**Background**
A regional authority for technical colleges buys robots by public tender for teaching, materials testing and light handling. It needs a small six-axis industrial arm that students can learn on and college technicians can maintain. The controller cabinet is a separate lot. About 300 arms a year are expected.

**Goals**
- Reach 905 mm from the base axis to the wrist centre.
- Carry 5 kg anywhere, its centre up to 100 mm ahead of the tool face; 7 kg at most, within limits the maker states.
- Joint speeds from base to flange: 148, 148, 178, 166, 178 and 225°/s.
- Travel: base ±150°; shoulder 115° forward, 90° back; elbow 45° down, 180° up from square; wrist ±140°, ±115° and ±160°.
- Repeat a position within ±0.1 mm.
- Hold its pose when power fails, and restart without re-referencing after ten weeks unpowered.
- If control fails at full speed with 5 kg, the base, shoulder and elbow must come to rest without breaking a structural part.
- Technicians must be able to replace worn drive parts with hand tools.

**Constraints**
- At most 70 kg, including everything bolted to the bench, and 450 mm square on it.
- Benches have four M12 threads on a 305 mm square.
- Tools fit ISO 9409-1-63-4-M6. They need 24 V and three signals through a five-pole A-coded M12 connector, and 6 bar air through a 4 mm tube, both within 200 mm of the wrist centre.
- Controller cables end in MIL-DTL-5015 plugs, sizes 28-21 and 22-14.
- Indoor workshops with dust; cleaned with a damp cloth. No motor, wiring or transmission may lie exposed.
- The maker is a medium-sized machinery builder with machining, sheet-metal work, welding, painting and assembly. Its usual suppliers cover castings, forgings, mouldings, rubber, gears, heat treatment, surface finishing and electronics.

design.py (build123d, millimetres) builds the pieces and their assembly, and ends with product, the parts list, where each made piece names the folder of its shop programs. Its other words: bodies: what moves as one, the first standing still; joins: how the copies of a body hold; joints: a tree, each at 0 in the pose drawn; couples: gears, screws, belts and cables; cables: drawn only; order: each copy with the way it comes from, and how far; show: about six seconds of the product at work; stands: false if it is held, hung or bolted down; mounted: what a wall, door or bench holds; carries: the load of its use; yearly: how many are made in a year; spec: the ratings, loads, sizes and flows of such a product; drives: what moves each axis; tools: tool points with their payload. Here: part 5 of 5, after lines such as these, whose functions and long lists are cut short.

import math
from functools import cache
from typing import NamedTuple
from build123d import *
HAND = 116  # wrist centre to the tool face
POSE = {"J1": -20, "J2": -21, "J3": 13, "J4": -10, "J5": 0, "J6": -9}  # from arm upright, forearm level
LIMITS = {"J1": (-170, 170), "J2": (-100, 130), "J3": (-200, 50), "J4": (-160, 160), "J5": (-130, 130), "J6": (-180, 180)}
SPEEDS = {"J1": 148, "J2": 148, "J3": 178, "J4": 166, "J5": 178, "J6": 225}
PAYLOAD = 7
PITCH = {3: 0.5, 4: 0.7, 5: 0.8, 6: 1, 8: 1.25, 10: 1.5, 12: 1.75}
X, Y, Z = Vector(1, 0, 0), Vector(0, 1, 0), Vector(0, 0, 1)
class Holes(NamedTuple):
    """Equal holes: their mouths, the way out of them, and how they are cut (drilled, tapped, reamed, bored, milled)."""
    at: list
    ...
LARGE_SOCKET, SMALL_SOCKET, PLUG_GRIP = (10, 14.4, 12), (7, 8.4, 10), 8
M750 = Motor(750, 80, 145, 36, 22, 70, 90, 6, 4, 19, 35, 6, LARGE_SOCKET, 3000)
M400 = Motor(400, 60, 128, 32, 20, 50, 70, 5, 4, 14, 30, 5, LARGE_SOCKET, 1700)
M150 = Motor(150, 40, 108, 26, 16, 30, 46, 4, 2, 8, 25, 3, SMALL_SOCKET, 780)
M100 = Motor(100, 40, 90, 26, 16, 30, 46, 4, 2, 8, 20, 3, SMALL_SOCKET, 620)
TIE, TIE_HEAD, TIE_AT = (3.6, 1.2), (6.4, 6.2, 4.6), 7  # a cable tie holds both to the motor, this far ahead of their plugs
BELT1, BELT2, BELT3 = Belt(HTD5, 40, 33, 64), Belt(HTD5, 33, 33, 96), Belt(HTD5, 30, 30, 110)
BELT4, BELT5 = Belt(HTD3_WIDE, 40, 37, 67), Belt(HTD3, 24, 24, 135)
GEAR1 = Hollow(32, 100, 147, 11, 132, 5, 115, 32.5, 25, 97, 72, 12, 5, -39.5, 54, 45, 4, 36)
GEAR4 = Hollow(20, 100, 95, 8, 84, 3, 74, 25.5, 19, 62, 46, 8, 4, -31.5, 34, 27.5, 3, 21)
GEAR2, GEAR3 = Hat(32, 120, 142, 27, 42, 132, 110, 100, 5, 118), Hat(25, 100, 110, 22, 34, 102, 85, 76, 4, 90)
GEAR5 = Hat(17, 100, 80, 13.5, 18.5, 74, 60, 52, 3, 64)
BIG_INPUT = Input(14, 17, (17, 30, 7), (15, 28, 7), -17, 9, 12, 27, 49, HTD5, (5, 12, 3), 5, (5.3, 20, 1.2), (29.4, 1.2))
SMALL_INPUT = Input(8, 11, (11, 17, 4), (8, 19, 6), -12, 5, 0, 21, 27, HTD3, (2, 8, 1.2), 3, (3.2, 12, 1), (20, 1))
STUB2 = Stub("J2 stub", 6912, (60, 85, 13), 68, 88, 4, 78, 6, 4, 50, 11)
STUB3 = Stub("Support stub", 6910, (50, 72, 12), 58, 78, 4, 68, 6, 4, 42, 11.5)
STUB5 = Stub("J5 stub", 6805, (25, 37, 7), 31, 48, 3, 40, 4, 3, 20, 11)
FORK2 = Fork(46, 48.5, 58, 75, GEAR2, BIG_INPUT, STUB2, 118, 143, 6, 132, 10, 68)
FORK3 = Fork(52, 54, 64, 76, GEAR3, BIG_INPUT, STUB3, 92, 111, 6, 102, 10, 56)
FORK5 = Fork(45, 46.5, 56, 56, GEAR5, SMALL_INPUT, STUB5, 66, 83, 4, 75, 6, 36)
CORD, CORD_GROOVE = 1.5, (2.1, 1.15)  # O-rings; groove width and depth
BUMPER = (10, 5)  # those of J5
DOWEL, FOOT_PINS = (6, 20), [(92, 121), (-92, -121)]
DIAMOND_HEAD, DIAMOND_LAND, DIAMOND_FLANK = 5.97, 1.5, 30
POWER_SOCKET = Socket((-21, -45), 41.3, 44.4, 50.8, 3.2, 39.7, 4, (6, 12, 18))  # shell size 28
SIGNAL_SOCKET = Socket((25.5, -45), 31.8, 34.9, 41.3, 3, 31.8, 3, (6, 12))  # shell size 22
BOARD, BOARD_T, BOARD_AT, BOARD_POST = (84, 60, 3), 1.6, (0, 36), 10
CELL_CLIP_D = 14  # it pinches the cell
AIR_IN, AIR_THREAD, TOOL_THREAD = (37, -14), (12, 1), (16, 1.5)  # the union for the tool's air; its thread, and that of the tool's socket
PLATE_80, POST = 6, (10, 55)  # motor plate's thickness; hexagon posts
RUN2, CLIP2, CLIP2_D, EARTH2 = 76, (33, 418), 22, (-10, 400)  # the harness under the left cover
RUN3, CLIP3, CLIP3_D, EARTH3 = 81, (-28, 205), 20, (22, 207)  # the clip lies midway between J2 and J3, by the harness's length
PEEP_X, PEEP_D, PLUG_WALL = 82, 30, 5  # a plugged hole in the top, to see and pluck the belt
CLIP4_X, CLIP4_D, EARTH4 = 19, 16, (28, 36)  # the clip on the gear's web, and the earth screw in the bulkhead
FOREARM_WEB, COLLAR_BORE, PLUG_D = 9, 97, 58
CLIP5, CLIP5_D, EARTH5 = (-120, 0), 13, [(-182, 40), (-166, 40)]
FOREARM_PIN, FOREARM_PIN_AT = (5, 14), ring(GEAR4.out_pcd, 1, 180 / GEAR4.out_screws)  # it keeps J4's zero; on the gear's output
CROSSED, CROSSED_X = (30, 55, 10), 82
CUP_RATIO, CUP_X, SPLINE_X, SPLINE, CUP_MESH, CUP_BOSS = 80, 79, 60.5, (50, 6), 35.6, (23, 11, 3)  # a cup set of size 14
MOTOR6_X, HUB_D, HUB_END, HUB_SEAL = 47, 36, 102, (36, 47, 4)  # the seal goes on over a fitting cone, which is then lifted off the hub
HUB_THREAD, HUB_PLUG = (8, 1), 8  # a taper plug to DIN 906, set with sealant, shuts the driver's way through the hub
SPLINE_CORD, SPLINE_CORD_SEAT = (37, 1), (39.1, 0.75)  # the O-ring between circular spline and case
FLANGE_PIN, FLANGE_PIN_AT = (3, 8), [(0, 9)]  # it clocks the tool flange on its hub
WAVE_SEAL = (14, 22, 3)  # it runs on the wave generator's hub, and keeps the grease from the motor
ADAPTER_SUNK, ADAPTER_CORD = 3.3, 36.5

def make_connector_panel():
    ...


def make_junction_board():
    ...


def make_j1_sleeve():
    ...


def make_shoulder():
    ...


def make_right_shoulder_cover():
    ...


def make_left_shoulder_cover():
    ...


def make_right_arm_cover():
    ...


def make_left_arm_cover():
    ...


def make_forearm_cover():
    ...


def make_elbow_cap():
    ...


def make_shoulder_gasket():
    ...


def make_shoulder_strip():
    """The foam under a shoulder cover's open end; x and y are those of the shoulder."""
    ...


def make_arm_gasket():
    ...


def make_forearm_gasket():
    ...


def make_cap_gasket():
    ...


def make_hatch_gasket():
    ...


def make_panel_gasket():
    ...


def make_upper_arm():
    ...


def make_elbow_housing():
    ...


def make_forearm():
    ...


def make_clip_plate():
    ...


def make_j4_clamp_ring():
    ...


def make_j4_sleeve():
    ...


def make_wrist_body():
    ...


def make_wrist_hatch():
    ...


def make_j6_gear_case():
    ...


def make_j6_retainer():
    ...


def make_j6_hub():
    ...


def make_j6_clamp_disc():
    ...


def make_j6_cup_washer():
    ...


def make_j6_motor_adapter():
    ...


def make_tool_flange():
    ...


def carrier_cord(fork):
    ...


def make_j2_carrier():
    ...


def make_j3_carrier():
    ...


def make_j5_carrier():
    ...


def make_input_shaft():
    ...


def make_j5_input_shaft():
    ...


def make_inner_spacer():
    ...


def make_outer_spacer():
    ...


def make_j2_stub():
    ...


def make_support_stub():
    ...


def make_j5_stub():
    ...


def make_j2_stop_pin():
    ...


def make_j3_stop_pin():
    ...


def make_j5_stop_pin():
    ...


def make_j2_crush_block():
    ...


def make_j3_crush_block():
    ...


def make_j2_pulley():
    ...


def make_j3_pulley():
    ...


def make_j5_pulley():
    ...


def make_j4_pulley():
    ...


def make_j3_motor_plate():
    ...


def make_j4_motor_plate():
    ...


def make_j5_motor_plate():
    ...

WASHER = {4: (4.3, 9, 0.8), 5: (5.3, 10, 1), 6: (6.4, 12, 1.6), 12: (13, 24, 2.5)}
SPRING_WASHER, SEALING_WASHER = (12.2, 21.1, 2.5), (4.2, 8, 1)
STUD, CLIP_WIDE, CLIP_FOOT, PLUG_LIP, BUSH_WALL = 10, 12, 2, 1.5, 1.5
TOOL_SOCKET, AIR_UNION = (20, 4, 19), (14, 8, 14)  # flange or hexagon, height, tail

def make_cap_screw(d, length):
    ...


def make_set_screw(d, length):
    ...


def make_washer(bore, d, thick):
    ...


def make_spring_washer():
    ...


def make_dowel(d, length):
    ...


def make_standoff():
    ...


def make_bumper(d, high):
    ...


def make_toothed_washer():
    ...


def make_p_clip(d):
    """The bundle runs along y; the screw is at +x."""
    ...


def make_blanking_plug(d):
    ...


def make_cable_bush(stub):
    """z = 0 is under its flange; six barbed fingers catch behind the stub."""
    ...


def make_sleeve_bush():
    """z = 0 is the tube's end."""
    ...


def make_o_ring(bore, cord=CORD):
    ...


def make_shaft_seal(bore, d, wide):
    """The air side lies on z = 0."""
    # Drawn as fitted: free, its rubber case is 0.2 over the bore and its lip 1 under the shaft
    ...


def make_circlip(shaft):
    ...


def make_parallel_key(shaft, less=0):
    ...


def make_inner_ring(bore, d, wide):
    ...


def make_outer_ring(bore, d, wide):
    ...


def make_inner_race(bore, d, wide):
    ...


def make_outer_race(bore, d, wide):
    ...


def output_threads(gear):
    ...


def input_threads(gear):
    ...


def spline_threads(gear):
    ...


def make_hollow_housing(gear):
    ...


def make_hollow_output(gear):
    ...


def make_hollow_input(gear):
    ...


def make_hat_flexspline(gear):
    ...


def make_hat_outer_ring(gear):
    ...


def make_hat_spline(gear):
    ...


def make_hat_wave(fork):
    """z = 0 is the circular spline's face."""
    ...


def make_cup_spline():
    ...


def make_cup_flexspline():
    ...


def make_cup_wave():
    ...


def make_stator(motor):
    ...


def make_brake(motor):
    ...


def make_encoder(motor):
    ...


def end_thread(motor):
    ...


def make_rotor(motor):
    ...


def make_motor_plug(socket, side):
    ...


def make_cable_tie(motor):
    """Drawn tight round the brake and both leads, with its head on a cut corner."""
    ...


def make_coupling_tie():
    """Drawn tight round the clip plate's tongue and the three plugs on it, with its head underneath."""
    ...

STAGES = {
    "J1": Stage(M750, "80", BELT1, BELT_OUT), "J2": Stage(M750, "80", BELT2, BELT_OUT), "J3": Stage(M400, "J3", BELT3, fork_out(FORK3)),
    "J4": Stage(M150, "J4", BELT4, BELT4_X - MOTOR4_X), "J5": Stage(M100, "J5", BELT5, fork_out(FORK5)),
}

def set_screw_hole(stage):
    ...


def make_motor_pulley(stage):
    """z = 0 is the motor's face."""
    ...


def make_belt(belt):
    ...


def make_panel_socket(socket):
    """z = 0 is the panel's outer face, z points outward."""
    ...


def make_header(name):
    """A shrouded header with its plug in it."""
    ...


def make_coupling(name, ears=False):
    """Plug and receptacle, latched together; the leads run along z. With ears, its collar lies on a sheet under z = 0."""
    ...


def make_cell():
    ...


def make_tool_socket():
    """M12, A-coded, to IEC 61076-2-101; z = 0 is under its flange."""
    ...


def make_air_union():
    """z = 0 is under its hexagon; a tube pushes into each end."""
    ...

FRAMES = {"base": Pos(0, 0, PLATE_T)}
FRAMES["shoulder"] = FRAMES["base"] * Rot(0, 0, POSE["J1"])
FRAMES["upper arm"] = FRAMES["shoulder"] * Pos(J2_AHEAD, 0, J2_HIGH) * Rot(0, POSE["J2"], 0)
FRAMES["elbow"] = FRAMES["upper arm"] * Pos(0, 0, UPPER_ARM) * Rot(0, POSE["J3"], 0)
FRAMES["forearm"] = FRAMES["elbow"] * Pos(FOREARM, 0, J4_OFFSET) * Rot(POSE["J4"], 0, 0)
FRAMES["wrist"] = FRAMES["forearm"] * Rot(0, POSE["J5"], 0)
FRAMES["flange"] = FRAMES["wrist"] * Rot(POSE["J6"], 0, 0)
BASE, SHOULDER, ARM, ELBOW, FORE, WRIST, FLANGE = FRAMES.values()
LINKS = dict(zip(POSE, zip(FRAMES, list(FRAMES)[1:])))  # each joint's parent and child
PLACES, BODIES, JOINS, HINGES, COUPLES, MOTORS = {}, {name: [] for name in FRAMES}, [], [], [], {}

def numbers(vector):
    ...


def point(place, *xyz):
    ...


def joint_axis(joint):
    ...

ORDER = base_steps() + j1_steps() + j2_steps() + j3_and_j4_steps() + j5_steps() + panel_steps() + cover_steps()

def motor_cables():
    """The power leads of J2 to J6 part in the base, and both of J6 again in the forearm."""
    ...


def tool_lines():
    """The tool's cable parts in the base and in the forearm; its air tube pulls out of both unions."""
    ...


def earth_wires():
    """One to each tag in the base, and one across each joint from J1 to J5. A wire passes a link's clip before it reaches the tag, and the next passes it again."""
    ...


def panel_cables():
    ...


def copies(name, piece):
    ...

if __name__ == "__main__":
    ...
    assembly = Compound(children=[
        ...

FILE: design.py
        PLACES["J1 sleeve"][0] * make_j1_sleeve(),  # J1 sleeve-1
        PLACES["Shoulder"][0] * make_shoulder(),  # Shoulder-1
        PLACES["Upper arm"][0] * make_upper_arm(),  # Upper arm-1
        PLACES["J2 gear flexspline"][0] * make_hat_flexspline(GEAR2),  # J2 gear flexspline-1
        PLACES["J2 gear outer ring"][0] * make_hat_outer_ring(GEAR2),  # J2 gear outer ring-1
        PLACES["J2 gear circular spline"][0] * make_hat_spline(GEAR2),  # J2 gear circular spline-1
        PLACES["Bearing 6912 inner ring"][0] * make_inner_race(*STUB2.bearing),  # Bearing 6912 inner ring-1
        PLACES["Bearing 6912 outer ring"][0] * make_outer_race(*STUB2.bearing),  # Bearing 6912 outer ring-1
        PLACES["Bearing 6910 inner ring"][0] * make_inner_race(*STUB3.bearing),  # Bearing 6910 inner ring-1
        PLACES["Bearing 6910 outer ring"][0] * make_outer_race(*STUB3.bearing),  # Bearing 6910 outer ring-1
        *copies("J2 crush block", make_j2_crush_block()),  # J2 crush block
        *copies("J3 crush block", make_j3_crush_block()),  # J3 crush block
        *copies("Small bumper", make_bumper(*BUMPER)),  # Small bumper
        PLACES["J2 stop pin"][0] * make_j2_stop_pin(),  # J2 stop pin-1
        PLACES["J3 stop pin"][0] * make_j3_stop_pin(),  # J3 stop pin-1
        PLACES["J5 stop pin"][0] * make_j5_stop_pin(),  # J5 stop pin-1
        *copies("Cable tie 80", make_cable_tie(M750)),  # Cable tie 80
        PLACES["Cable tie 60"][0] * make_cable_tie(M400),  # Cable tie 60-1
        *copies("Cable tie 40", make_cable_tie(M100)),  # Cable tie 40
        PLACES["J2 carrier"][0] * make_j2_carrier(),  # J2 carrier-1
        *copies("Seal 17x30x7", make_shaft_seal(*BIG_INPUT.seal)),  # Seal 17x30x7
        *copies("Inner spacer", make_inner_spacer()),  # Inner spacer
        *copies("Outer spacer", make_outer_spacer()),  # Outer spacer
        *copies("Bearing 6902 inner ring", make_inner_ring(*BIG_INPUT.bearing)),  # Bearing 6902 inner ring
        *copies("Bearing 6902 outer ring", make_outer_ring(*BIG_INPUT.bearing)),  # Bearing 6902 outer ring
        *copies("Circlip 28", make_circlip(BIG_INPUT)),  # Circlip 28
        *copies("Input shaft", make_input_shaft()),  # Input shaft
        *copies("Key 5x5x12", make_parallel_key(BIG_INPUT)),  # Key 5x5x12
        PLACES["J2 gear wave generator"][0] * make_hat_wave(FORK2),  # J2 gear wave generator-1
        PLACES["J2 pulley"][0] * make_j2_pulley(),  # J2 pulley-1
        PLACES["O-ring 82"][0] * make_o_ring(carrier_cord(FORK2)),  # O-ring 82-1
        PLACES["O-ring 118"][0] * make_o_ring(GEAR2.cord),  # O-ring 118-1
        PLACES["O-ring 90"][0] * make_o_ring(GEAR3.cord),  # O-ring 90-1
        *copies("Sealing washer", make_washer(*SEALING_WASHER)),  # Sealing washer
        PLACES["J2 stub"][0] * make_j2_stub(),  # J2 stub-1
        PLACES["Cable bush 50"][0] * make_cable_bush(STUB2),  # Cable bush 50-1
        PLACES["Support stub"][0] * make_support_stub(),  # Support stub-1
        PLACES["Cable bush 42"][0] * make_cable_bush(STUB3),  # Cable bush 42-1
        PLACES["J2 belt"][0] * make_belt(BELT2),  # J2 belt-1
        PLACES["P-clip 22"][0] * make_p_clip(CLIP2_D),  # P-clip 22-1
        PLACES["Elbow housing"][0] * make_elbow_housing(),  # Elbow housing-1
        PLACES["J3 gear flexspline"][0] * make_hat_flexspline(GEAR3),  # J3 gear flexspline-1
        PLACES["J3 gear outer ring"][0] * make_hat_outer_ring(GEAR3),  # J3 gear outer ring-1
        PLACES["J3 gear circular spline"][0] * make_hat_spline(GEAR3),  # J3 gear circular spline-1
        PLACES["J4 gear housing"][0] * make_hollow_housing(GEAR4),  # J4 gear housing-1
        PLACES["J4 gear output"][0] * make_hollow_output(GEAR4),  # J4 gear output-1
        PLACES["J4 gear input shaft"][0] * make_hollow_input(GEAR4),  # J4 gear input shaft-1
        PLACES["J4 pulley"][0] * make_j4_pulley(),  # J4 pulley-1
        PLACES["150 W motor stator"][0] * make_stator(M150),  # 150 W motor stator-1
        PLACES["150 W motor brake"][0] * make_brake(M150),  # 150 W motor brake-1
        PLACES["150 W motor encoder"][0] * make_encoder(M150),  # 150 W motor encoder-1
        PLACES["150 W motor rotor"][0] * make_rotor(M150),  # 150 W motor rotor-1
        *copies("Small power plug", make_motor_plug(SMALL_SOCKET, 1)),  # Small power plug
        *copies("Small encoder plug", make_motor_plug(SMALL_SOCKET, -1)),  # Small encoder plug
        PLACES["J4 motor plate"][0] * make_j4_motor_plate(),  # J4 motor plate-1
        PLACES["150 W motor pulley"][0] * make_motor_pulley(STAGES["J4"]),  # 150 W motor pulley-1
        PLACES["J4 belt"][0] * make_belt(BELT4),  # J4 belt-1
        PLACES["J3 carrier"][0] * make_j3_carrier(),  # J3 carrier-1
        PLACES["J3 gear wave generator"][0] * make_hat_wave(FORK3),  # J3 gear wave generator-1
        PLACES["J3 pulley"][0] * make_j3_pulley(),  # J3 pulley-1
        *copies("O-ring 64", make_o_ring(GEAR5.cord)),  # O-ring 64
        PLACES["400 W motor stator"][0] * make_stator(M400),  # 400 W motor stator-1
        PLACES["400 W motor brake"][0] * make_brake(M400),  # 400 W motor brake-1
        PLACES["400 W motor encoder"][0] * make_encoder(M400),  # 400 W motor encoder-1
        PLACES["400 W motor rotor"][0] * make_rotor(M400),  # 400 W motor rotor-1
        PLACES["J3 motor plate"][0] * make_j3_motor_plate(),  # J3 motor plate-1
        PLACES["400 W motor pulley"][0] * make_motor_pulley(STAGES["J3"]),  # 400 W motor pulley-1
        PLACES["J3 belt"][0] * make_belt(BELT3),  # J3 belt-1
        PLACES["P-clip 20"][0] * make_p_clip(CLIP3_D),  # P-clip 20-1
        PLACES["Forearm"][0] * make_forearm(),  # Forearm-1
        PLACES["J4 sleeve"][0] * make_j4_sleeve(),  # J4 sleeve-1
        PLACES["J4 clamp ring"][0] * make_j4_clamp_ring(),  # J4 clamp ring-1
        *copies("Sleeve bush", make_sleeve_bush()),  # Sleeve bush
        PLACES["Forearm dowel"][0] * make_dowel(*FOREARM_PIN),  # Forearm dowel-1
        PLACES["Blanking plug"][0] * make_blanking_plug(PLUG_D),  # Blanking plug-1
        PLACES["Belt plug"][0] * make_blanking_plug(PEEP_D),  # Belt plug-1
        *copies("P-clip 16", make_p_clip(CLIP4_D)),  # P-clip 16
        PLACES["Clip plate"][0] * make_clip_plate(),  # Clip plate-1
        PLACES["J6 power coupling"][0] * make_coupling("J6 power coupling"),  # J6 power coupling-1
        PLACES["J6 encoder coupling"][0] * make_coupling("J6 encoder coupling"),  # J6 encoder coupling-1
        PLACES["Socket coupling"][0] * make_coupling("Socket coupling"),  # Socket coupling-1
        PLACES["Cable tie 25"][0] * make_coupling_tie(),  # Cable tie 25-1
        PLACES["Tool socket"][0] * make_tool_socket(),  # Tool socket-1
        *copies("Air union", make_air_union()),  # Air union
        PLACES["Wrist body"][0] * make_wrist_body(),  # Wrist body-1
        PLACES["Hatch gasket"][0] * make_hatch_gasket(),  # Hatch gasket-1
        PLACES["Wrist hatch"][0] * make_wrist_hatch(),  # Wrist hatch-1
        PLACES["J5 gear flexspline"][0] * make_hat_flexspline(GEAR5),  # J5 gear flexspline-1
        PLACES["J5 gear outer ring"][0] * make_hat_outer_ring(GEAR5),  # J5 gear outer ring-1
        PLACES["J5 gear circular spline"][0] * make_hat_spline(GEAR5),  # J5 gear circular spline-1
        PLACES["Bearing 6805 inner ring"][0] * make_inner_race(*STUB5.bearing),  # Bearing 6805 inner ring-1
        PLACES["Bearing 6805 outer ring"][0] * make_outer_race(*STUB5.bearing),  # Bearing 6805 outer ring-1
        PLACES["J6 gear case"][0] * make_j6_gear_case(),  # J6 gear case-1
        PLACES["J6 bearing inner ring"][0] * make_inner_race(*CROSSED),  # J6 bearing inner ring-1
        PLACES["J6 bearing outer ring"][0] * make_outer_race(*CROSSED),  # J6 bearing outer ring-1
        PLACES["J6 hub"][0] * make_j6_hub(),  # J6 hub-1
        PLACES["J6 clamp disc"][0] * make_j6_clamp_disc(),  # J6 clamp disc-1
        PLACES["J6 gear flexspline"][0] * make_cup_flexspline(),  # J6 gear flexspline-1
        PLACES["J6 cup washer"][0] * make_j6_cup_washer(),  # J6 cup washer-1
        PLACES["J6 gear circular spline"][0] * make_cup_spline(),  # J6 gear circular spline-1
        PLACES["J6 gear wave generator"][0] * make_cup_wave(),  # J6 gear wave generator-1
        PLACES["J6 motor adapter"][0] * make_j6_motor_adapter(),  # J6 motor adapter-1
        PLACES["O-ring 36.5"][0] * make_o_ring(ADAPTER_CORD),  # O-ring 36.5-1

        PLACES["O-ring 37x1"][0] * make_o_ring(*SPLINE_CORD),  # O-ring 37x1-1
        PLACES["O-ring 55"][0] * make_o_ring(CROSSED[1]),  # O-ring 55-1
        PLACES["Hub plug"][0] * make_set_screw(HUB_THREAD[0], HUB_PLUG),  # Hub plug-1
        *copies("100 W motor stator", make_stator(M100)),  # 100 W motor stator
        *copies("100 W motor brake", make_brake(M100)),  # 100 W motor brake
        *copies("100 W motor encoder", make_encoder(M100)),  # 100 W motor encoder
        *copies("100 W motor rotor", make_rotor(M100)),  # 100 W motor rotor
        PLACES["J6 retainer"][0] * make_j6_retainer(),  # J6 retainer-1
        PLACES["Seal 36x47x4"][0] * make_shaft_seal(*HUB_SEAL),  # Seal 36x47x4-1
        PLACES["Seal 14x22x3"][0] * make_shaft_seal(*WAVE_SEAL),  # Seal 14x22x3-1
        PLACES["Flange dowel"][0] * make_dowel(*FLANGE_PIN),  # Flange dowel-1
        PLACES["Tool flange"][0] * make_tool_flange(),  # Tool flange-1
        PLACES["J5 carrier"][0] * make_j5_carrier(),  # J5 carrier-1
        PLACES["Seal 11x17x4"][0] * make_shaft_seal(*SMALL_INPUT.seal),  # Seal 11x17x4-1
        *copies("Bearing 698 inner ring", make_inner_ring(*SMALL_INPUT.bearing)),  # Bearing 698 inner ring
        *copies("Bearing 698 outer ring", make_outer_ring(*SMALL_INPUT.bearing)),  # Bearing 698 outer ring
        PLACES["Circlip 19"][0] * make_circlip(SMALL_INPUT),  # Circlip 19-1
        PLACES["J5 input shaft"][0] * make_j5_input_shaft(),  # J5 input shaft-1
        *copies("Key 2x2x8", make_parallel_key(SMALL_INPUT)),  # Key 2x2x8
        PLACES["J5 gear wave generator"][0] * make_hat_wave(FORK5),  # J5 gear wave generator-1
        PLACES["J5 pulley"][0] * make_j5_pulley(),  # J5 pulley-1
        PLACES["O-ring 44"][0] * make_o_ring(carrier_cord(FORK5)),  # O-ring 44-1
        PLACES["J5 stub"][0] * make_j5_stub(),  # J5 stub-1
        PLACES["Cable bush 20"][0] * make_cable_bush(STUB5),  # Cable bush 20-1
        PLACES["J5 motor plate"][0] * make_j5_motor_plate(),  # J5 motor plate-1
        PLACES["100 W motor pulley"][0] * make_motor_pulley(STAGES["J5"]),  # 100 W motor pulley-1
        PLACES["J5 belt"][0] * make_belt(BELT5),  # J5 belt-1
        PLACES["P-clip 13"][0] * make_p_clip(CLIP5_D),  # P-clip 13-1
        PLACES["Connector panel"][0] * make_connector_panel(),  # Connector panel-1
        PLACES["Power socket"][0] * make_panel_socket(POWER_SOCKET),  # Power socket-1
        PLACES["Signal socket"][0] * make_panel_socket(SIGNAL_SOCKET),  # Signal socket-1
        *copies("Standoff", make_standoff()),  # Standoff
        PLACES["P-clip 14"][0] * make_p_clip(CELL_CLIP_D),  # P-clip 14-1
        PLACES["Backup cell"][0] * make_cell(),  # Backup cell-1
        PLACES["Junction board"][0] * make_junction_board(),  # Junction board-1
        *copies("Encoder header", make_header("Encoder header")),  # Encoder header
        PLACES["Link header"][0] * make_header("Link header"),  # Link header-1
        PLACES["Cell header"][0] * make_header("Cell header"),  # Cell header-1
        PLACES["Panel gasket"][0] * make_panel_gasket(),  # Panel gasket-1
        *copies("Shoulder strip", make_shoulder_strip()),  # Shoulder strip
        *copies("Shoulder gasket", make_shoulder_gasket()),  # Shoulder gasket
        PLACES["Right shoulder cover"][0] * make_right_shoulder_cover(),  # Right shoulder cover-1
        PLACES["Left shoulder cover"][0] * make_left_shoulder_cover(),  # Left shoulder cover-1
        *copies("Arm gasket", make_arm_gasket()),  # Arm gasket
        PLACES["Right arm cover"][0] * make_right_arm_cover(),  # Right arm cover-1
        PLACES["Left arm cover"][0] * make_left_arm_cover(),  # Left arm cover-1
        *copies("Forearm gasket", make_forearm_gasket()),  # Forearm gasket
        *copies("Forearm cover", make_forearm_cover()),  # Forearm cover
        PLACES["Cap gasket"][0] * make_cap_gasket(),  # Cap gasket-1
        PLACES["Elbow cap"][0] * make_elbow_cap(),  # Elbow cap-1
        *copies("Penny washer M3", make_washer(*SMALL_INPUT.washer)),  # Penny washer M3
        *copies("Penny washer M5", make_washer(*BIG_INPUT.washer)),  # Penny washer M5
        *copies("Screw M3x6", make_cap_screw(3, 6)),  # Screw M3x6
        *copies("Screw M3x8", make_cap_screw(3, 8)),  # Screw M3x8
        *copies("Screw M3x10", make_cap_screw(3, 10)),  # Screw M3x10
        *copies("Screw M3x12", make_cap_screw(3, 12)),  # Screw M3x12
        *copies("Screw M3x14", make_cap_screw(3, 14)),  # Screw M3x14
        *copies("Screw M3x16", make_cap_screw(3, 16)),  # Screw M3x16
        *copies("Screw M3x18", make_cap_screw(3, 18)),  # Screw M3x18
        *copies("Screw M3x35", make_cap_screw(3, 35)),  # Screw M3x35
        *copies("Screw M4x6", make_cap_screw(4, 6)),  # Screw M4x6
        *copies("Screw M4x8", make_cap_screw(4, 8)),  # Screw M4x8
        *copies("Screw M4x10", make_cap_screw(4, 10)),  # Screw M4x10
        *copies("Screw M4x12", make_cap_screw(4, 12)),  # Screw M4x12
        *copies("Screw M4x14", make_cap_screw(4, 14)),  # Screw M4x14
        *copies("Screw M4x16", make_cap_screw(4, 16)),  # Screw M4x16
        *copies("Screw M4x18", make_cap_screw(4, 18)),  # Screw M4x18
        *copies("Screw M4x20", make_cap_screw(4, 20)),  # Screw M4x20
        *copies("Screw M4x25", make_cap_screw(4, 25)),  # Screw M4x25
        *copies("Screw M4x30", make_cap_screw(4, 30)),  # Screw M4x30
        PLACES["Screw M5x8"][0] * make_cap_screw(5, 8),  # Screw M5x8-1
        *copies("Screw M5x10", make_cap_screw(5, 10)),  # Screw M5x10
        *copies("Screw M5x12", make_cap_screw(5, 12)),  # Screw M5x12
        *copies("Screw M5x14", make_cap_screw(5, 14)),  # Screw M5x14
        *copies("Screw M5x16", make_cap_screw(5, 16)),  # Screw M5x16
        *copies("Screw M5x18", make_cap_screw(5, 18)),  # Screw M5x18
        *copies("Screw M5x20", make_cap_screw(5, 20)),  # Screw M5x20
        *copies("Screw M5x35", make_cap_screw(5, 35)),  # Screw M5x35
        *copies("Screw M6x12", make_cap_screw(6, 12)),  # Screw M6x12
        *copies("Screw M6x14", make_cap_screw(6, 14)),  # Screw M6x14
        *copies("Screw M6x16", make_cap_screw(6, 16)),  # Screw M6x16
        *copies("Screw M6x20", make_cap_screw(6, 20)),  # Screw M6x20
        *copies("Screw M6x25", make_cap_screw(6, 25)),  # Screw M6x25
        *copies("Screw M12x40", make_cap_screw(12, 40)),  # Screw M12x40
        *copies("Set screw M3x5", make_set_screw(3, 5)),  # Set screw M3x5
        *copies("Set screw M5x8", make_set_screw(5, 8)),  # Set screw M5x8
        *copies("Spring washer M12", make_spring_washer()),  # Spring washer M12
        *copies("Toothed washer", make_toothed_washer()),  # Toothed washer
        *copies("Washer M4", make_washer(*WASHER[4])),  # Washer M4
        *copies("Washer M5", make_washer(*WASHER[5])),  # Washer M5
        *copies("Washer M6", make_washer(*WASHER[6])),  # Washer M6
        *copies("Washer M12", make_washer(*WASHER[12])),  # Washer M12
    ])


# ================================================================ product
YELLOW, CASTING, ALLOY, STEEL = "#f2cd00 paint", "aluminium A356", "aluminium 6061-T6", "alloy steel 42CrMo4"
MADE = {
    (CASTING, YELLOW): [
        "Base", "Shoulder", "Upper arm", "Elbow housing", "Forearm", "Wrist body", "Right shoulder cover", "Left shoulder cover", "Right arm cover",
        "Left arm cover", "Forearm cover", "Elbow cap"
    ],
    (ALLOY, "aluminium"): [
        "Mounting plate", "J1 deck", "J1 table", "J2 carrier", "J3 carrier", "J5 carrier", "J6 gear case", "J6 motor adapter",
        "J1 pulley", "J2 pulley", "J3 pulley", "J4 pulley", "J5 pulley", "Large motor plate", "J3 motor plate", "J4 motor plate", "J5 motor plate", "Harness bridge",
    ],
    ("aluminium 5052-H32", "aluminium"): ["Base floor", "Plug plate", "Belt guard"],
    ("aluminium 5052-H32", YELLOW): ["Connector panel", "Wrist hatch"],
    ("aluminium 1050-H14", "aluminium"): ["J2 crush block", "J3 crush block"],
    (STEEL, "bright steel"): [
        "Input shaft", "J5 input shaft", "Support stub", "J5 stub", "J6 hub", "J6 clamp disc", "J6 retainer", "Inner spacer", "Outer spacer",
        "J1 stop lug", "J2 stop pin", "J3 stop pin", "J5 stop pin", "J2 stub", "J4 clamp ring",
    ],
    ("stainless steel 303", "stainless steel"): ["Tool flange"],
    ("stainless steel 304", "stainless steel"): ["J6 cup washer", "J4 sleeve", "Clip plate"],
    ("acetal (POM)", "white plastic"): ["J1 sleeve"],
    ("rubber NBR", "black rubber"): ["Shoulder gasket", "Arm gasket", "Forearm gasket", "Cap gasket", "Panel gasket", "Hatch gasket", "Buffer ring"],
    ("foam", "black rubber"): ["Shoulder strip"],
    ("FR4", "green plastic"): ["Junction board"],
}
# The lower of what gear and motor give. 5 kg is rated anywhere, with its centre up to 100 mm off the flange.
# The belts are set to 90 N a span at J1, 120 at J2, 75 at J3, 35 at J4 and 28 at J5. Peak torque, through a gear that
# loses 30%, pulls 149, 208, 122, 61 and 46 N, so no span goes slack; the belts bear 250 N (5M), 101 (J4) and 67 (J5).
# At 120 N a span the outer 6902 of J2 carries 278 N, and lasts 21,000 h at full speed.
RATINGS = {"J1": (137, 333), "J2": (178, 459), "J3": (87, 204), "J4": (33, 82), "J5": (16, 37), "J6": (10, 30)}  # N m at the joint, rated and peak


def threads(*patterns):
    return [
        {"male": False, "d": h.d, "pitch": h.pitch, "from": numbers(p), "to": numbers(p - h.out * h.depth)} for h in patterns if h.kind == "tapped"
        for p in h.at
    ]


def bought(name, material, finish, grams, *patterns, **more):
    return {"bought": name, "material": material, "finish": finish, "grams": round(grams, 1), **({"threads": threads(*patterns)} if patterns else {}), **more}


def male_thread(size, long):
    return {"male": True, "d": size[0], "pitch": size[1], "from": [0, 0, 0], "to": [0, 0, -long]}


def standard_parts():
    for name in PLACES:
        kind, size = name.rpartition(" ")[::2]
        if kind in ("Screw", "Set screw"):
            yield name, {"bought": f"{'ISO4762' if kind == 'Screw' else 'ISO4026'} {size}", "finish": "blackened steel"}
        elif kind == "Washer":
            yield name, {"bought": f"ISO7089 {size}", "finish": "blackened steel"}
        elif kind == "O-ring":
            yield name, {"bought": f"ORING {size}" if "x" in size else f"ORING {size}x{CORD}"}
        elif kind == "P-clip":
            yield name, bought(f"nylon P-clip {size} mm, 12 wide", "PA6", "black plastic", 1 + float(size) / 10, flexible=True)
        elif kind == "Cable tie":
            long = {25: 140, 40: 200, 60: 300, 80: 370}[int(size)]
            yield name, bought(f"cable tie {TIE[0]} x {long}, heat-stabilised nylon, 180 N", "PA6", "black plastic", long / 200, flexible=True)
        elif kind == "Cable bush":
            yield name, bought(f"nylon snap bush for a {size} mm bore", "PA6", "black plastic", int(size) / 8)
        elif kind == "Seal":
            yield name, bought(f"rotary shaft seal {size.replace('x', ' x ')}, type A, nbr", "rubber", "black rubber", math.prod(map(int, size.split("x"))) / 700)
        elif kind == "Key":
            yield name, bought(
                f"parallel key DIN6885 A {size.replace('x', ' x ')}, steel C45", "steel C45", "bright steel",
                math.prod(map(int, size.split("x"))) * 0.007
            )
    for side in ("inner", "outer"):
        for number in (698, 6902):  # ordered with seals, 2RS
            yield f"Bearing {number} {side} ring", {"bought": f"BEARING {number}"}
        for stub, load, at_rest, grams in ((STUB2, 19.4, 16.3, 96), (STUB3, 14.5, 11.7, 66), (STUB5, 4.3, 2.9, 11)):
            name = f"sealed thin section ball bearing {stub.number}-2RS C3, %d x %d x %d, {load} kN, static {at_rest} kN" % stub.bearing
            yield f"Bearing {stub.number} {side} ring", bought(name, "bearing steel", "ground steel", grams)
        yield f"J6 bearing {side} ring", bought(
            "crossed roller bearing 30 x 55 x 10, split outer ring, 8.36 kN", "bearing steel", "ground steel", 49.3 if side == "inner" else 70.7
        )
    for shaft in (BIG_INPUT, SMALL_INPUT):
        yield f"Circlip {shaft.bearing[1]}", bought(
            f"bore circlip DIN 472 {shaft.bearing[1]} x {shaft.clip[1]}", "spring steel", "blackened steel", shaft.clip[0] ** 2 / 480, flexible=True
        )
        yield f"Penny washer M{shaft.screw}", bought(
            f"penny washer M{shaft.screw}, {shaft.washer[1]} x {shaft.washer[2]}", "zinc steel", "zinc steel", shaft.washer[1] ** 2 / 150
        )


def drive_parts():
    for joint, gear, grams in (("J1", GEAR1, (3060, 900, 400)), ("J4", GEAR4, (938, 276, 120))):
        name = f"strain wave reducer, hollow unit {gear.size}, {gear.ratio} to 1, bore {gear.bore}"
        yield f"{joint} gear housing", bought(name, "alloy steel", "grey steel", grams[0])
        yield f"{joint} gear output", bought(name, "bearing steel", "bright steel", grams[1], output_threads(gear))
        yield f"{joint} gear input shaft", bought(name, "alloy steel", "bright steel", grams[2], input_threads(gear))
    for joint, gear, grams in (("J2", GEAR2, (290, 1080, 1150, 420)), ("J3", GEAR3, (130, 490, 510, 180)), ("J5", GEAR5, (40, 185, 145, 50))):
        name = f"strain wave reducer, hat unit {gear.size} with sealed crossed roller bearing, {gear.ratio} to 1"
        yield f"{joint} gear flexspline", bought(name, "alloy steel", "bright steel", grams[0])
        yield f"{joint} gear outer ring", bought(name, "bearing steel", "ground steel", grams[1])
        yield f"{joint} gear circular spline", bought(name, "alloy steel", "grey steel", grams[2], spline_threads(gear))
        yield f"{joint} gear wave generator", bought(name, "bearing steel", "bright steel", grams[3])
    for part, grams in (("circular spline", 45), ("flexspline", 18), ("wave generator", 30)):
        yield f"J6 gear {part}", bought(
            f"strain wave reducer, cup component set 14, {CUP_RATIO} to 1, high torque, bore 8", "alloy steel", "bright steel", grams
        )
    for motor in (M750, M400, M150, M100):
        name = f"servo motor {motor.watts} W, {motor.frame} frame, 3000 rpm, with 24 V brake and 17-bit multi-turn absolute encoder"
        yield f"{motor.watts} W motor stator", bought(name, "aluminium", "black paint", 0.52 * motor.grams)
        yield f"{motor.watts} W motor brake", bought(name, "steel", "dark grey paint", 0.22 * motor.grams)
        yield f"{motor.watts} W motor encoder", bought(name, "PBT-GF30", "black plastic", 0.06 * motor.grams)
        yield f"{motor.watts} W motor rotor", bought(name, "steel", "bright steel", 0.2 * motor.grams, end_thread(motor))
    for joint, stage in STAGES.items():
        tooth, belt = stage.belt.tooth, stage.belt
        yield f"{joint} belt", bought(
            f"timing belt HTD {tooth.pitch}M, {tooth.width} wide, endless, {belt.teeth * tooth.pitch} long, {belt.teeth} teeth", "rubber",
            "black rubber", belt.teeth * tooth.pitch ** 2 * tooth.width * 0.0007, flexible=True
        )
        yield f"{stage.motor.watts} W motor pulley", bought(
            f"timing pulley HTD {tooth.pitch}M, {belt.motor_teeth} teeth, keyed bore {stage.motor.shaft}", "aluminium", "aluminium",
            (belt.motor_teeth * tooth.pitch) ** 2 * tooth.face / 3600, set_screw_hole(stage)
        )


STUD_THREAD = {"male": True, "d": 6, "pitch": PITCH[6], "from": [0, 0, POST[1]], "to": [0, 0, POST[1] + STUD]}
SMALL_PARTS = {
    "Spring washer M12": bought("spring lock washer M12, DIN 127 B, 12.2 x 21.1 x 2.5", "spring steel", "blackened steel", 4),
    "Dowel": {"bought": "ISO2338 %dx%d" % DOWEL},
    "Diamond pin": bought(f"diamond locating pin with collar, shank {DOWEL[0]} m6, head {DIAMOND_HEAD}, {DOWEL[1]} long, hardened", "steel", "ground steel", 4),
    "Flange dowel": {"bought": "ISO2338 %dx%d" % FLANGE_PIN},
    "Forearm dowel": {"bought": "ISO2338 %dx%d" % FOREARM_PIN},
    "Sealing washer": bought("copper sealing washer DIN 7603 A, 4 x 8 x 1", "copper", "copper", 0.3),
    "Hub plug": bought(
        "taper screw plug DIN906 M8x1, steel, hexagon socket 4", "mild steel S235", "blackened steel", 2.5,
        threads=[{**male_thread(HUB_THREAD, HUB_PLUG), "taper": "1:16"}]
    ),
    "Sleeve bush": bought("push-on end bush for 20 mm tube", "TPE", "black plastic", 0.7),
    "Small bumper": bought("polyurethane bumper %d x %d, 90 Shore A" % BUMPER, "TPU", "red plastic", 0.5),
    "Toothed washer": bought("toothed lock washer M4, DIN 6797 A, 4.3 x 8 x 0.5", "spring steel", "zinc steel", 0.1),
    "Post": bought(
        "male-female hexagon standoff M6 x 55 + 10, 10 across flats, steel", "zinc steel", "zinc steel", 37,
        threads=[STUD_THREAD, *threads(Holes([Vector()], -Z, 6, STUD + 2, "tapped"))]
    ),
    "Standoff": bought(
        "brass spacer, hexagon 5.5, M3 x 10, tapped through", "brass", "brass", 1.8, Holes([Vector()], -Z, 3, BOARD_POST / 2, "tapped"),
        Holes([Z * BOARD_POST], Z, 3, BOARD_POST / 2, "tapped")
    ),
    "Blanking plug": bought("blanking plug for a 58 mm hole, wall 5", "TPE", "#f2cd00 plastic", 12),
    "Belt plug": bought("blanking plug for a 30 mm hole, wall 5", "TPE", "#f2cd00 plastic", 4),
    "Tool socket": bought(
        "panel socket M12, A-coded, 5 poles, potted, front mounting, M16 x 1.5", "brass", "nickel", 18, threads=[male_thread(TOOL_THREAD, TOOL_SOCKET[2])]
    ),
    "Air union": bought("push-in bulkhead union for 4 mm tube, M12 x 1", "brass", "nickel", 14, threads=[male_thread(AIR_THREAD, AIR_UNION[2])]),
    "Large power plug": bought("servo power and brake plug, 6 poles, keyed, latching, 15 A", "PBT-GF30", "orange plastic", 4),
    "Small power plug": bought("servo power and brake plug, 6 poles, keyed, latching, 5 A", "PBT-GF30", "orange plastic", 1.5),
    "Large encoder plug": bought("servo encoder plug, 7 poles, keyed, latching, for 60 and 80 frames", "PBT-GF30", "green plastic", 4),
    "Small encoder plug": bought("servo encoder plug, 7 poles, keyed, latching, for 40 frames", "PBT-GF30", "green plastic", 1.5),
    "Power coupling": bought("wire-to-wire connector pair, 6 poles, 4.2 pitch, latching, with snap ears for a 2 mm panel, 600 V, 13 A", "PA6", "white plastic", 7),
    "Tool coupling": bought("wire-to-wire connector pair, 6 poles, 3 pitch, latching, with snap ears for a 2 mm panel, 5 A", "PA6", "black plastic", 3),
    "J6 power coupling": bought("wire-to-wire connector pair, 6 poles, 3 pitch, latching, key A, 600 V, 5 A", "PA6", "orange plastic", 3),
    "J6 encoder coupling": bought("wire-to-wire connector pair, 8 poles, 3 pitch, latching, gold contacts", "PA6", "green plastic", 3.5),
    "Socket coupling": bought("wire-to-wire connector pair, 6 poles, 3 pitch, latching, key B, 5 A", "PA6", "black plastic", 3),
    "Power socket": bought("box socket MIL-DTL-5015, 28-21, 37 crimp contacts, 500 V, 13 A", "aluminium", "zinc steel", 110),
    "Signal socket": bought("box socket MIL-DTL-5015, 22-14, 19 crimp contacts, 500 V, 13 A", "aluminium", "zinc steel", 65),
    "Encoder header": bought("JST XH header with plug, 7 poles", "PA6", "white plastic", 1),
    "Link header": bought("box header with plug, 2 x 8 poles, 2.54", "PBT-GF30", "black plastic", 3),
    "Cell header": bought("JST XH header with plug, 2 poles", "PA6", "white plastic", 0.4),
    "Backup cell": bought("primary cell ER14505, 3.6 V, 2.4 Ah, with leads", "steel", "violet plastic", 18),
    "Earth tag": bought("ring terminal M4 for 1.5 to 4 mm2, bare, bent 90 degrees", "copper", "tin", 1),
    "Flat earth tag": bought("ring terminal M4 for 2 x 1.5 mm2, bare", "copper", "tin", 1.2),
}
PIECES = {
    name: {"folder": name.lower().replace(" ", "_"), "material": material, "finish": finish} for (material, finish), names in MADE.items()
    for name in names
}
AXES = [
    {
        "name": joint, "type": "hinge", "on": parent, "moves": child, "at": numbers(FRAMES[child].position), "axis": numbers(joint_axis(joint)),
        "range": [end - POSE[joint] for end in LIMITS[joint]]
    }
    for joint, (parent, child) in LINKS.items()
]

product = {
    "name": "Six-axis industrial arm, 905 mm, 7 kg",
    "yearly": 300,
    "pieces": {**PIECES, **dict(standard_parts()), **dict(drive_parts()), **SMALL_PARTS},
    "bodies": BODIES,
    "joins": JOINS,
    "joints": AXES + HINGES,
    "couples": COUPLES,
    "drives": [
        {"joint": joint, "by": MOTORS[joint][2], "rated": rated, "peak": peak, "speed": SPEEDS[joint], "brake": True}
        for joint, (rated, peak) in RATINGS.items()
    ],
    "tools": [{"on": "Tool flange-1", "at": numbers(point(FLANGE, HAND, 0, 0)), "payload_kg": PAYLOAD}],
    # The controller (220 V, fused at 10 A) stands in its own cabinet; its two cables end at the panel's sockets.
    # Motor rail: six drives in the cabinet, 200 V three-phase, through the power socket (13 A a pole, 15 A for seconds):
    #   J1 and J2, 750 W, 4.2 A rated and 12.6 A peak, and J3, 400 W, 2.8 and 8.4 A: an orange 6 mm cable each, 4 x 0.75 + 2 x 0.25 mm2;
    #   J4, 150 W, 1.5 and 4.5 A, J5 and J6, 100 W, 1.1 and 3.3 A: an orange 5 mm cable each, 4 x 0.34 + 2 x 0.14 mm2.
    #   Each has a copper screen, which shares the earth pole of the socket, of its in-line plugs and of its motor's plug.
    # Brake rail: 24 V, 2.2 A from the cabinet's supply; each drive's brake output feeds the pair in its motor's orange cable;
    #   the returns share three poles.
    # Encoder rail: 5 V, 0.9 A from the cabinet's supply, through the signal socket and the grey cable to the junction board; from there
    #   a green 4.5 mm cable to each encoder: three twisted pairs (5 V, RS-485 to its drive, backup) under a copper screen.
    #   The screen runs on the seventh pole of each plug, from the encoder's case to the board, and through the standoffs to the earthed panel.
    #   The grey cable's screen joins it on the board, and ends on the signal socket's shell, as does that of the controller's cable.
    # Backup rail: the 3.6 V cell, 0.3 mA, through a diode and a resistor on the junction board; it keeps the encoders' turn counts.
    #   While the cell is changed, with the panel drawn out and still plugged in, a 0.33 F capacitor on the board holds the rail for ten minutes.
    # Tool rail: 24 V, 1.5 A and three signals, through five poles of the signal socket and the black cable to the M12 socket on the forearm.
    #   Beside it a 4 mm tube brings air at 6 bar from the union on the panel.
    # Earth: nine poles of the power socket: a core of each orange cable to its motor's frame, and 1.5 mm2 to each of the tags on panel, deck
    #   and base. From the panel's tag 1.5 mm2 runs from tag to tag over shoulder, upper arm, elbow, forearm and wrist.
    # All are torsion cables for robots: fine-stranded ETFE cores, a spiral screen and a thin PUR jacket, rated 360 degrees a metre each way.
    #   Laid at mid-range, the shortest line twists 170 degrees in 474 mm at J1, 115 in 336 at J2, 125 in 394 at J3, 160 in 459 at J4 and 130 in 362 at J5.
    # The stop buttons on pendant and cabinet open two contactors ahead of the drives and drop the brake rail: all six brakes close.
    "cables": [*motor_cables(), *tool_lines(), *earth_wires(), *panel_cables()],
    "order": ORDER,
    "show": [
        {"move": {"J1": -40, "J2": 46, "J3": 7, "J4": 10, "J5": 45, "J6": 0}, "seconds": 1.4},
        {"move": {"J1": -40, "J2": 21, "J3": -13, "J4": 10, "J5": 90, "J6": 99}, "seconds": 1},
        {"move": {"J1": 80, "J2": 31, "J3": -23, "J4": 100, "J5": -50, "J6": -90}, "seconds": 1.6},
        {"move": {"J1": 80, "J2": 56, "J3": -3, "J4": 10, "J5": 45, "J6": 9}, "seconds": 1},
        {"move": dict.fromkeys(POSE, 0), "seconds": 1.3},
    ],
    "carries": [{"on": ["Tool flange-1"], "newtons": round(PAYLOAD * 9.81)}],
    "stands": False,
    "mounted": ["Mounting plate-1"],
    "spec": {"grams": 54000 + 6800, "mates": [["Tool flange-1", "PCD 63"]]},  # the arm, and its plate
}
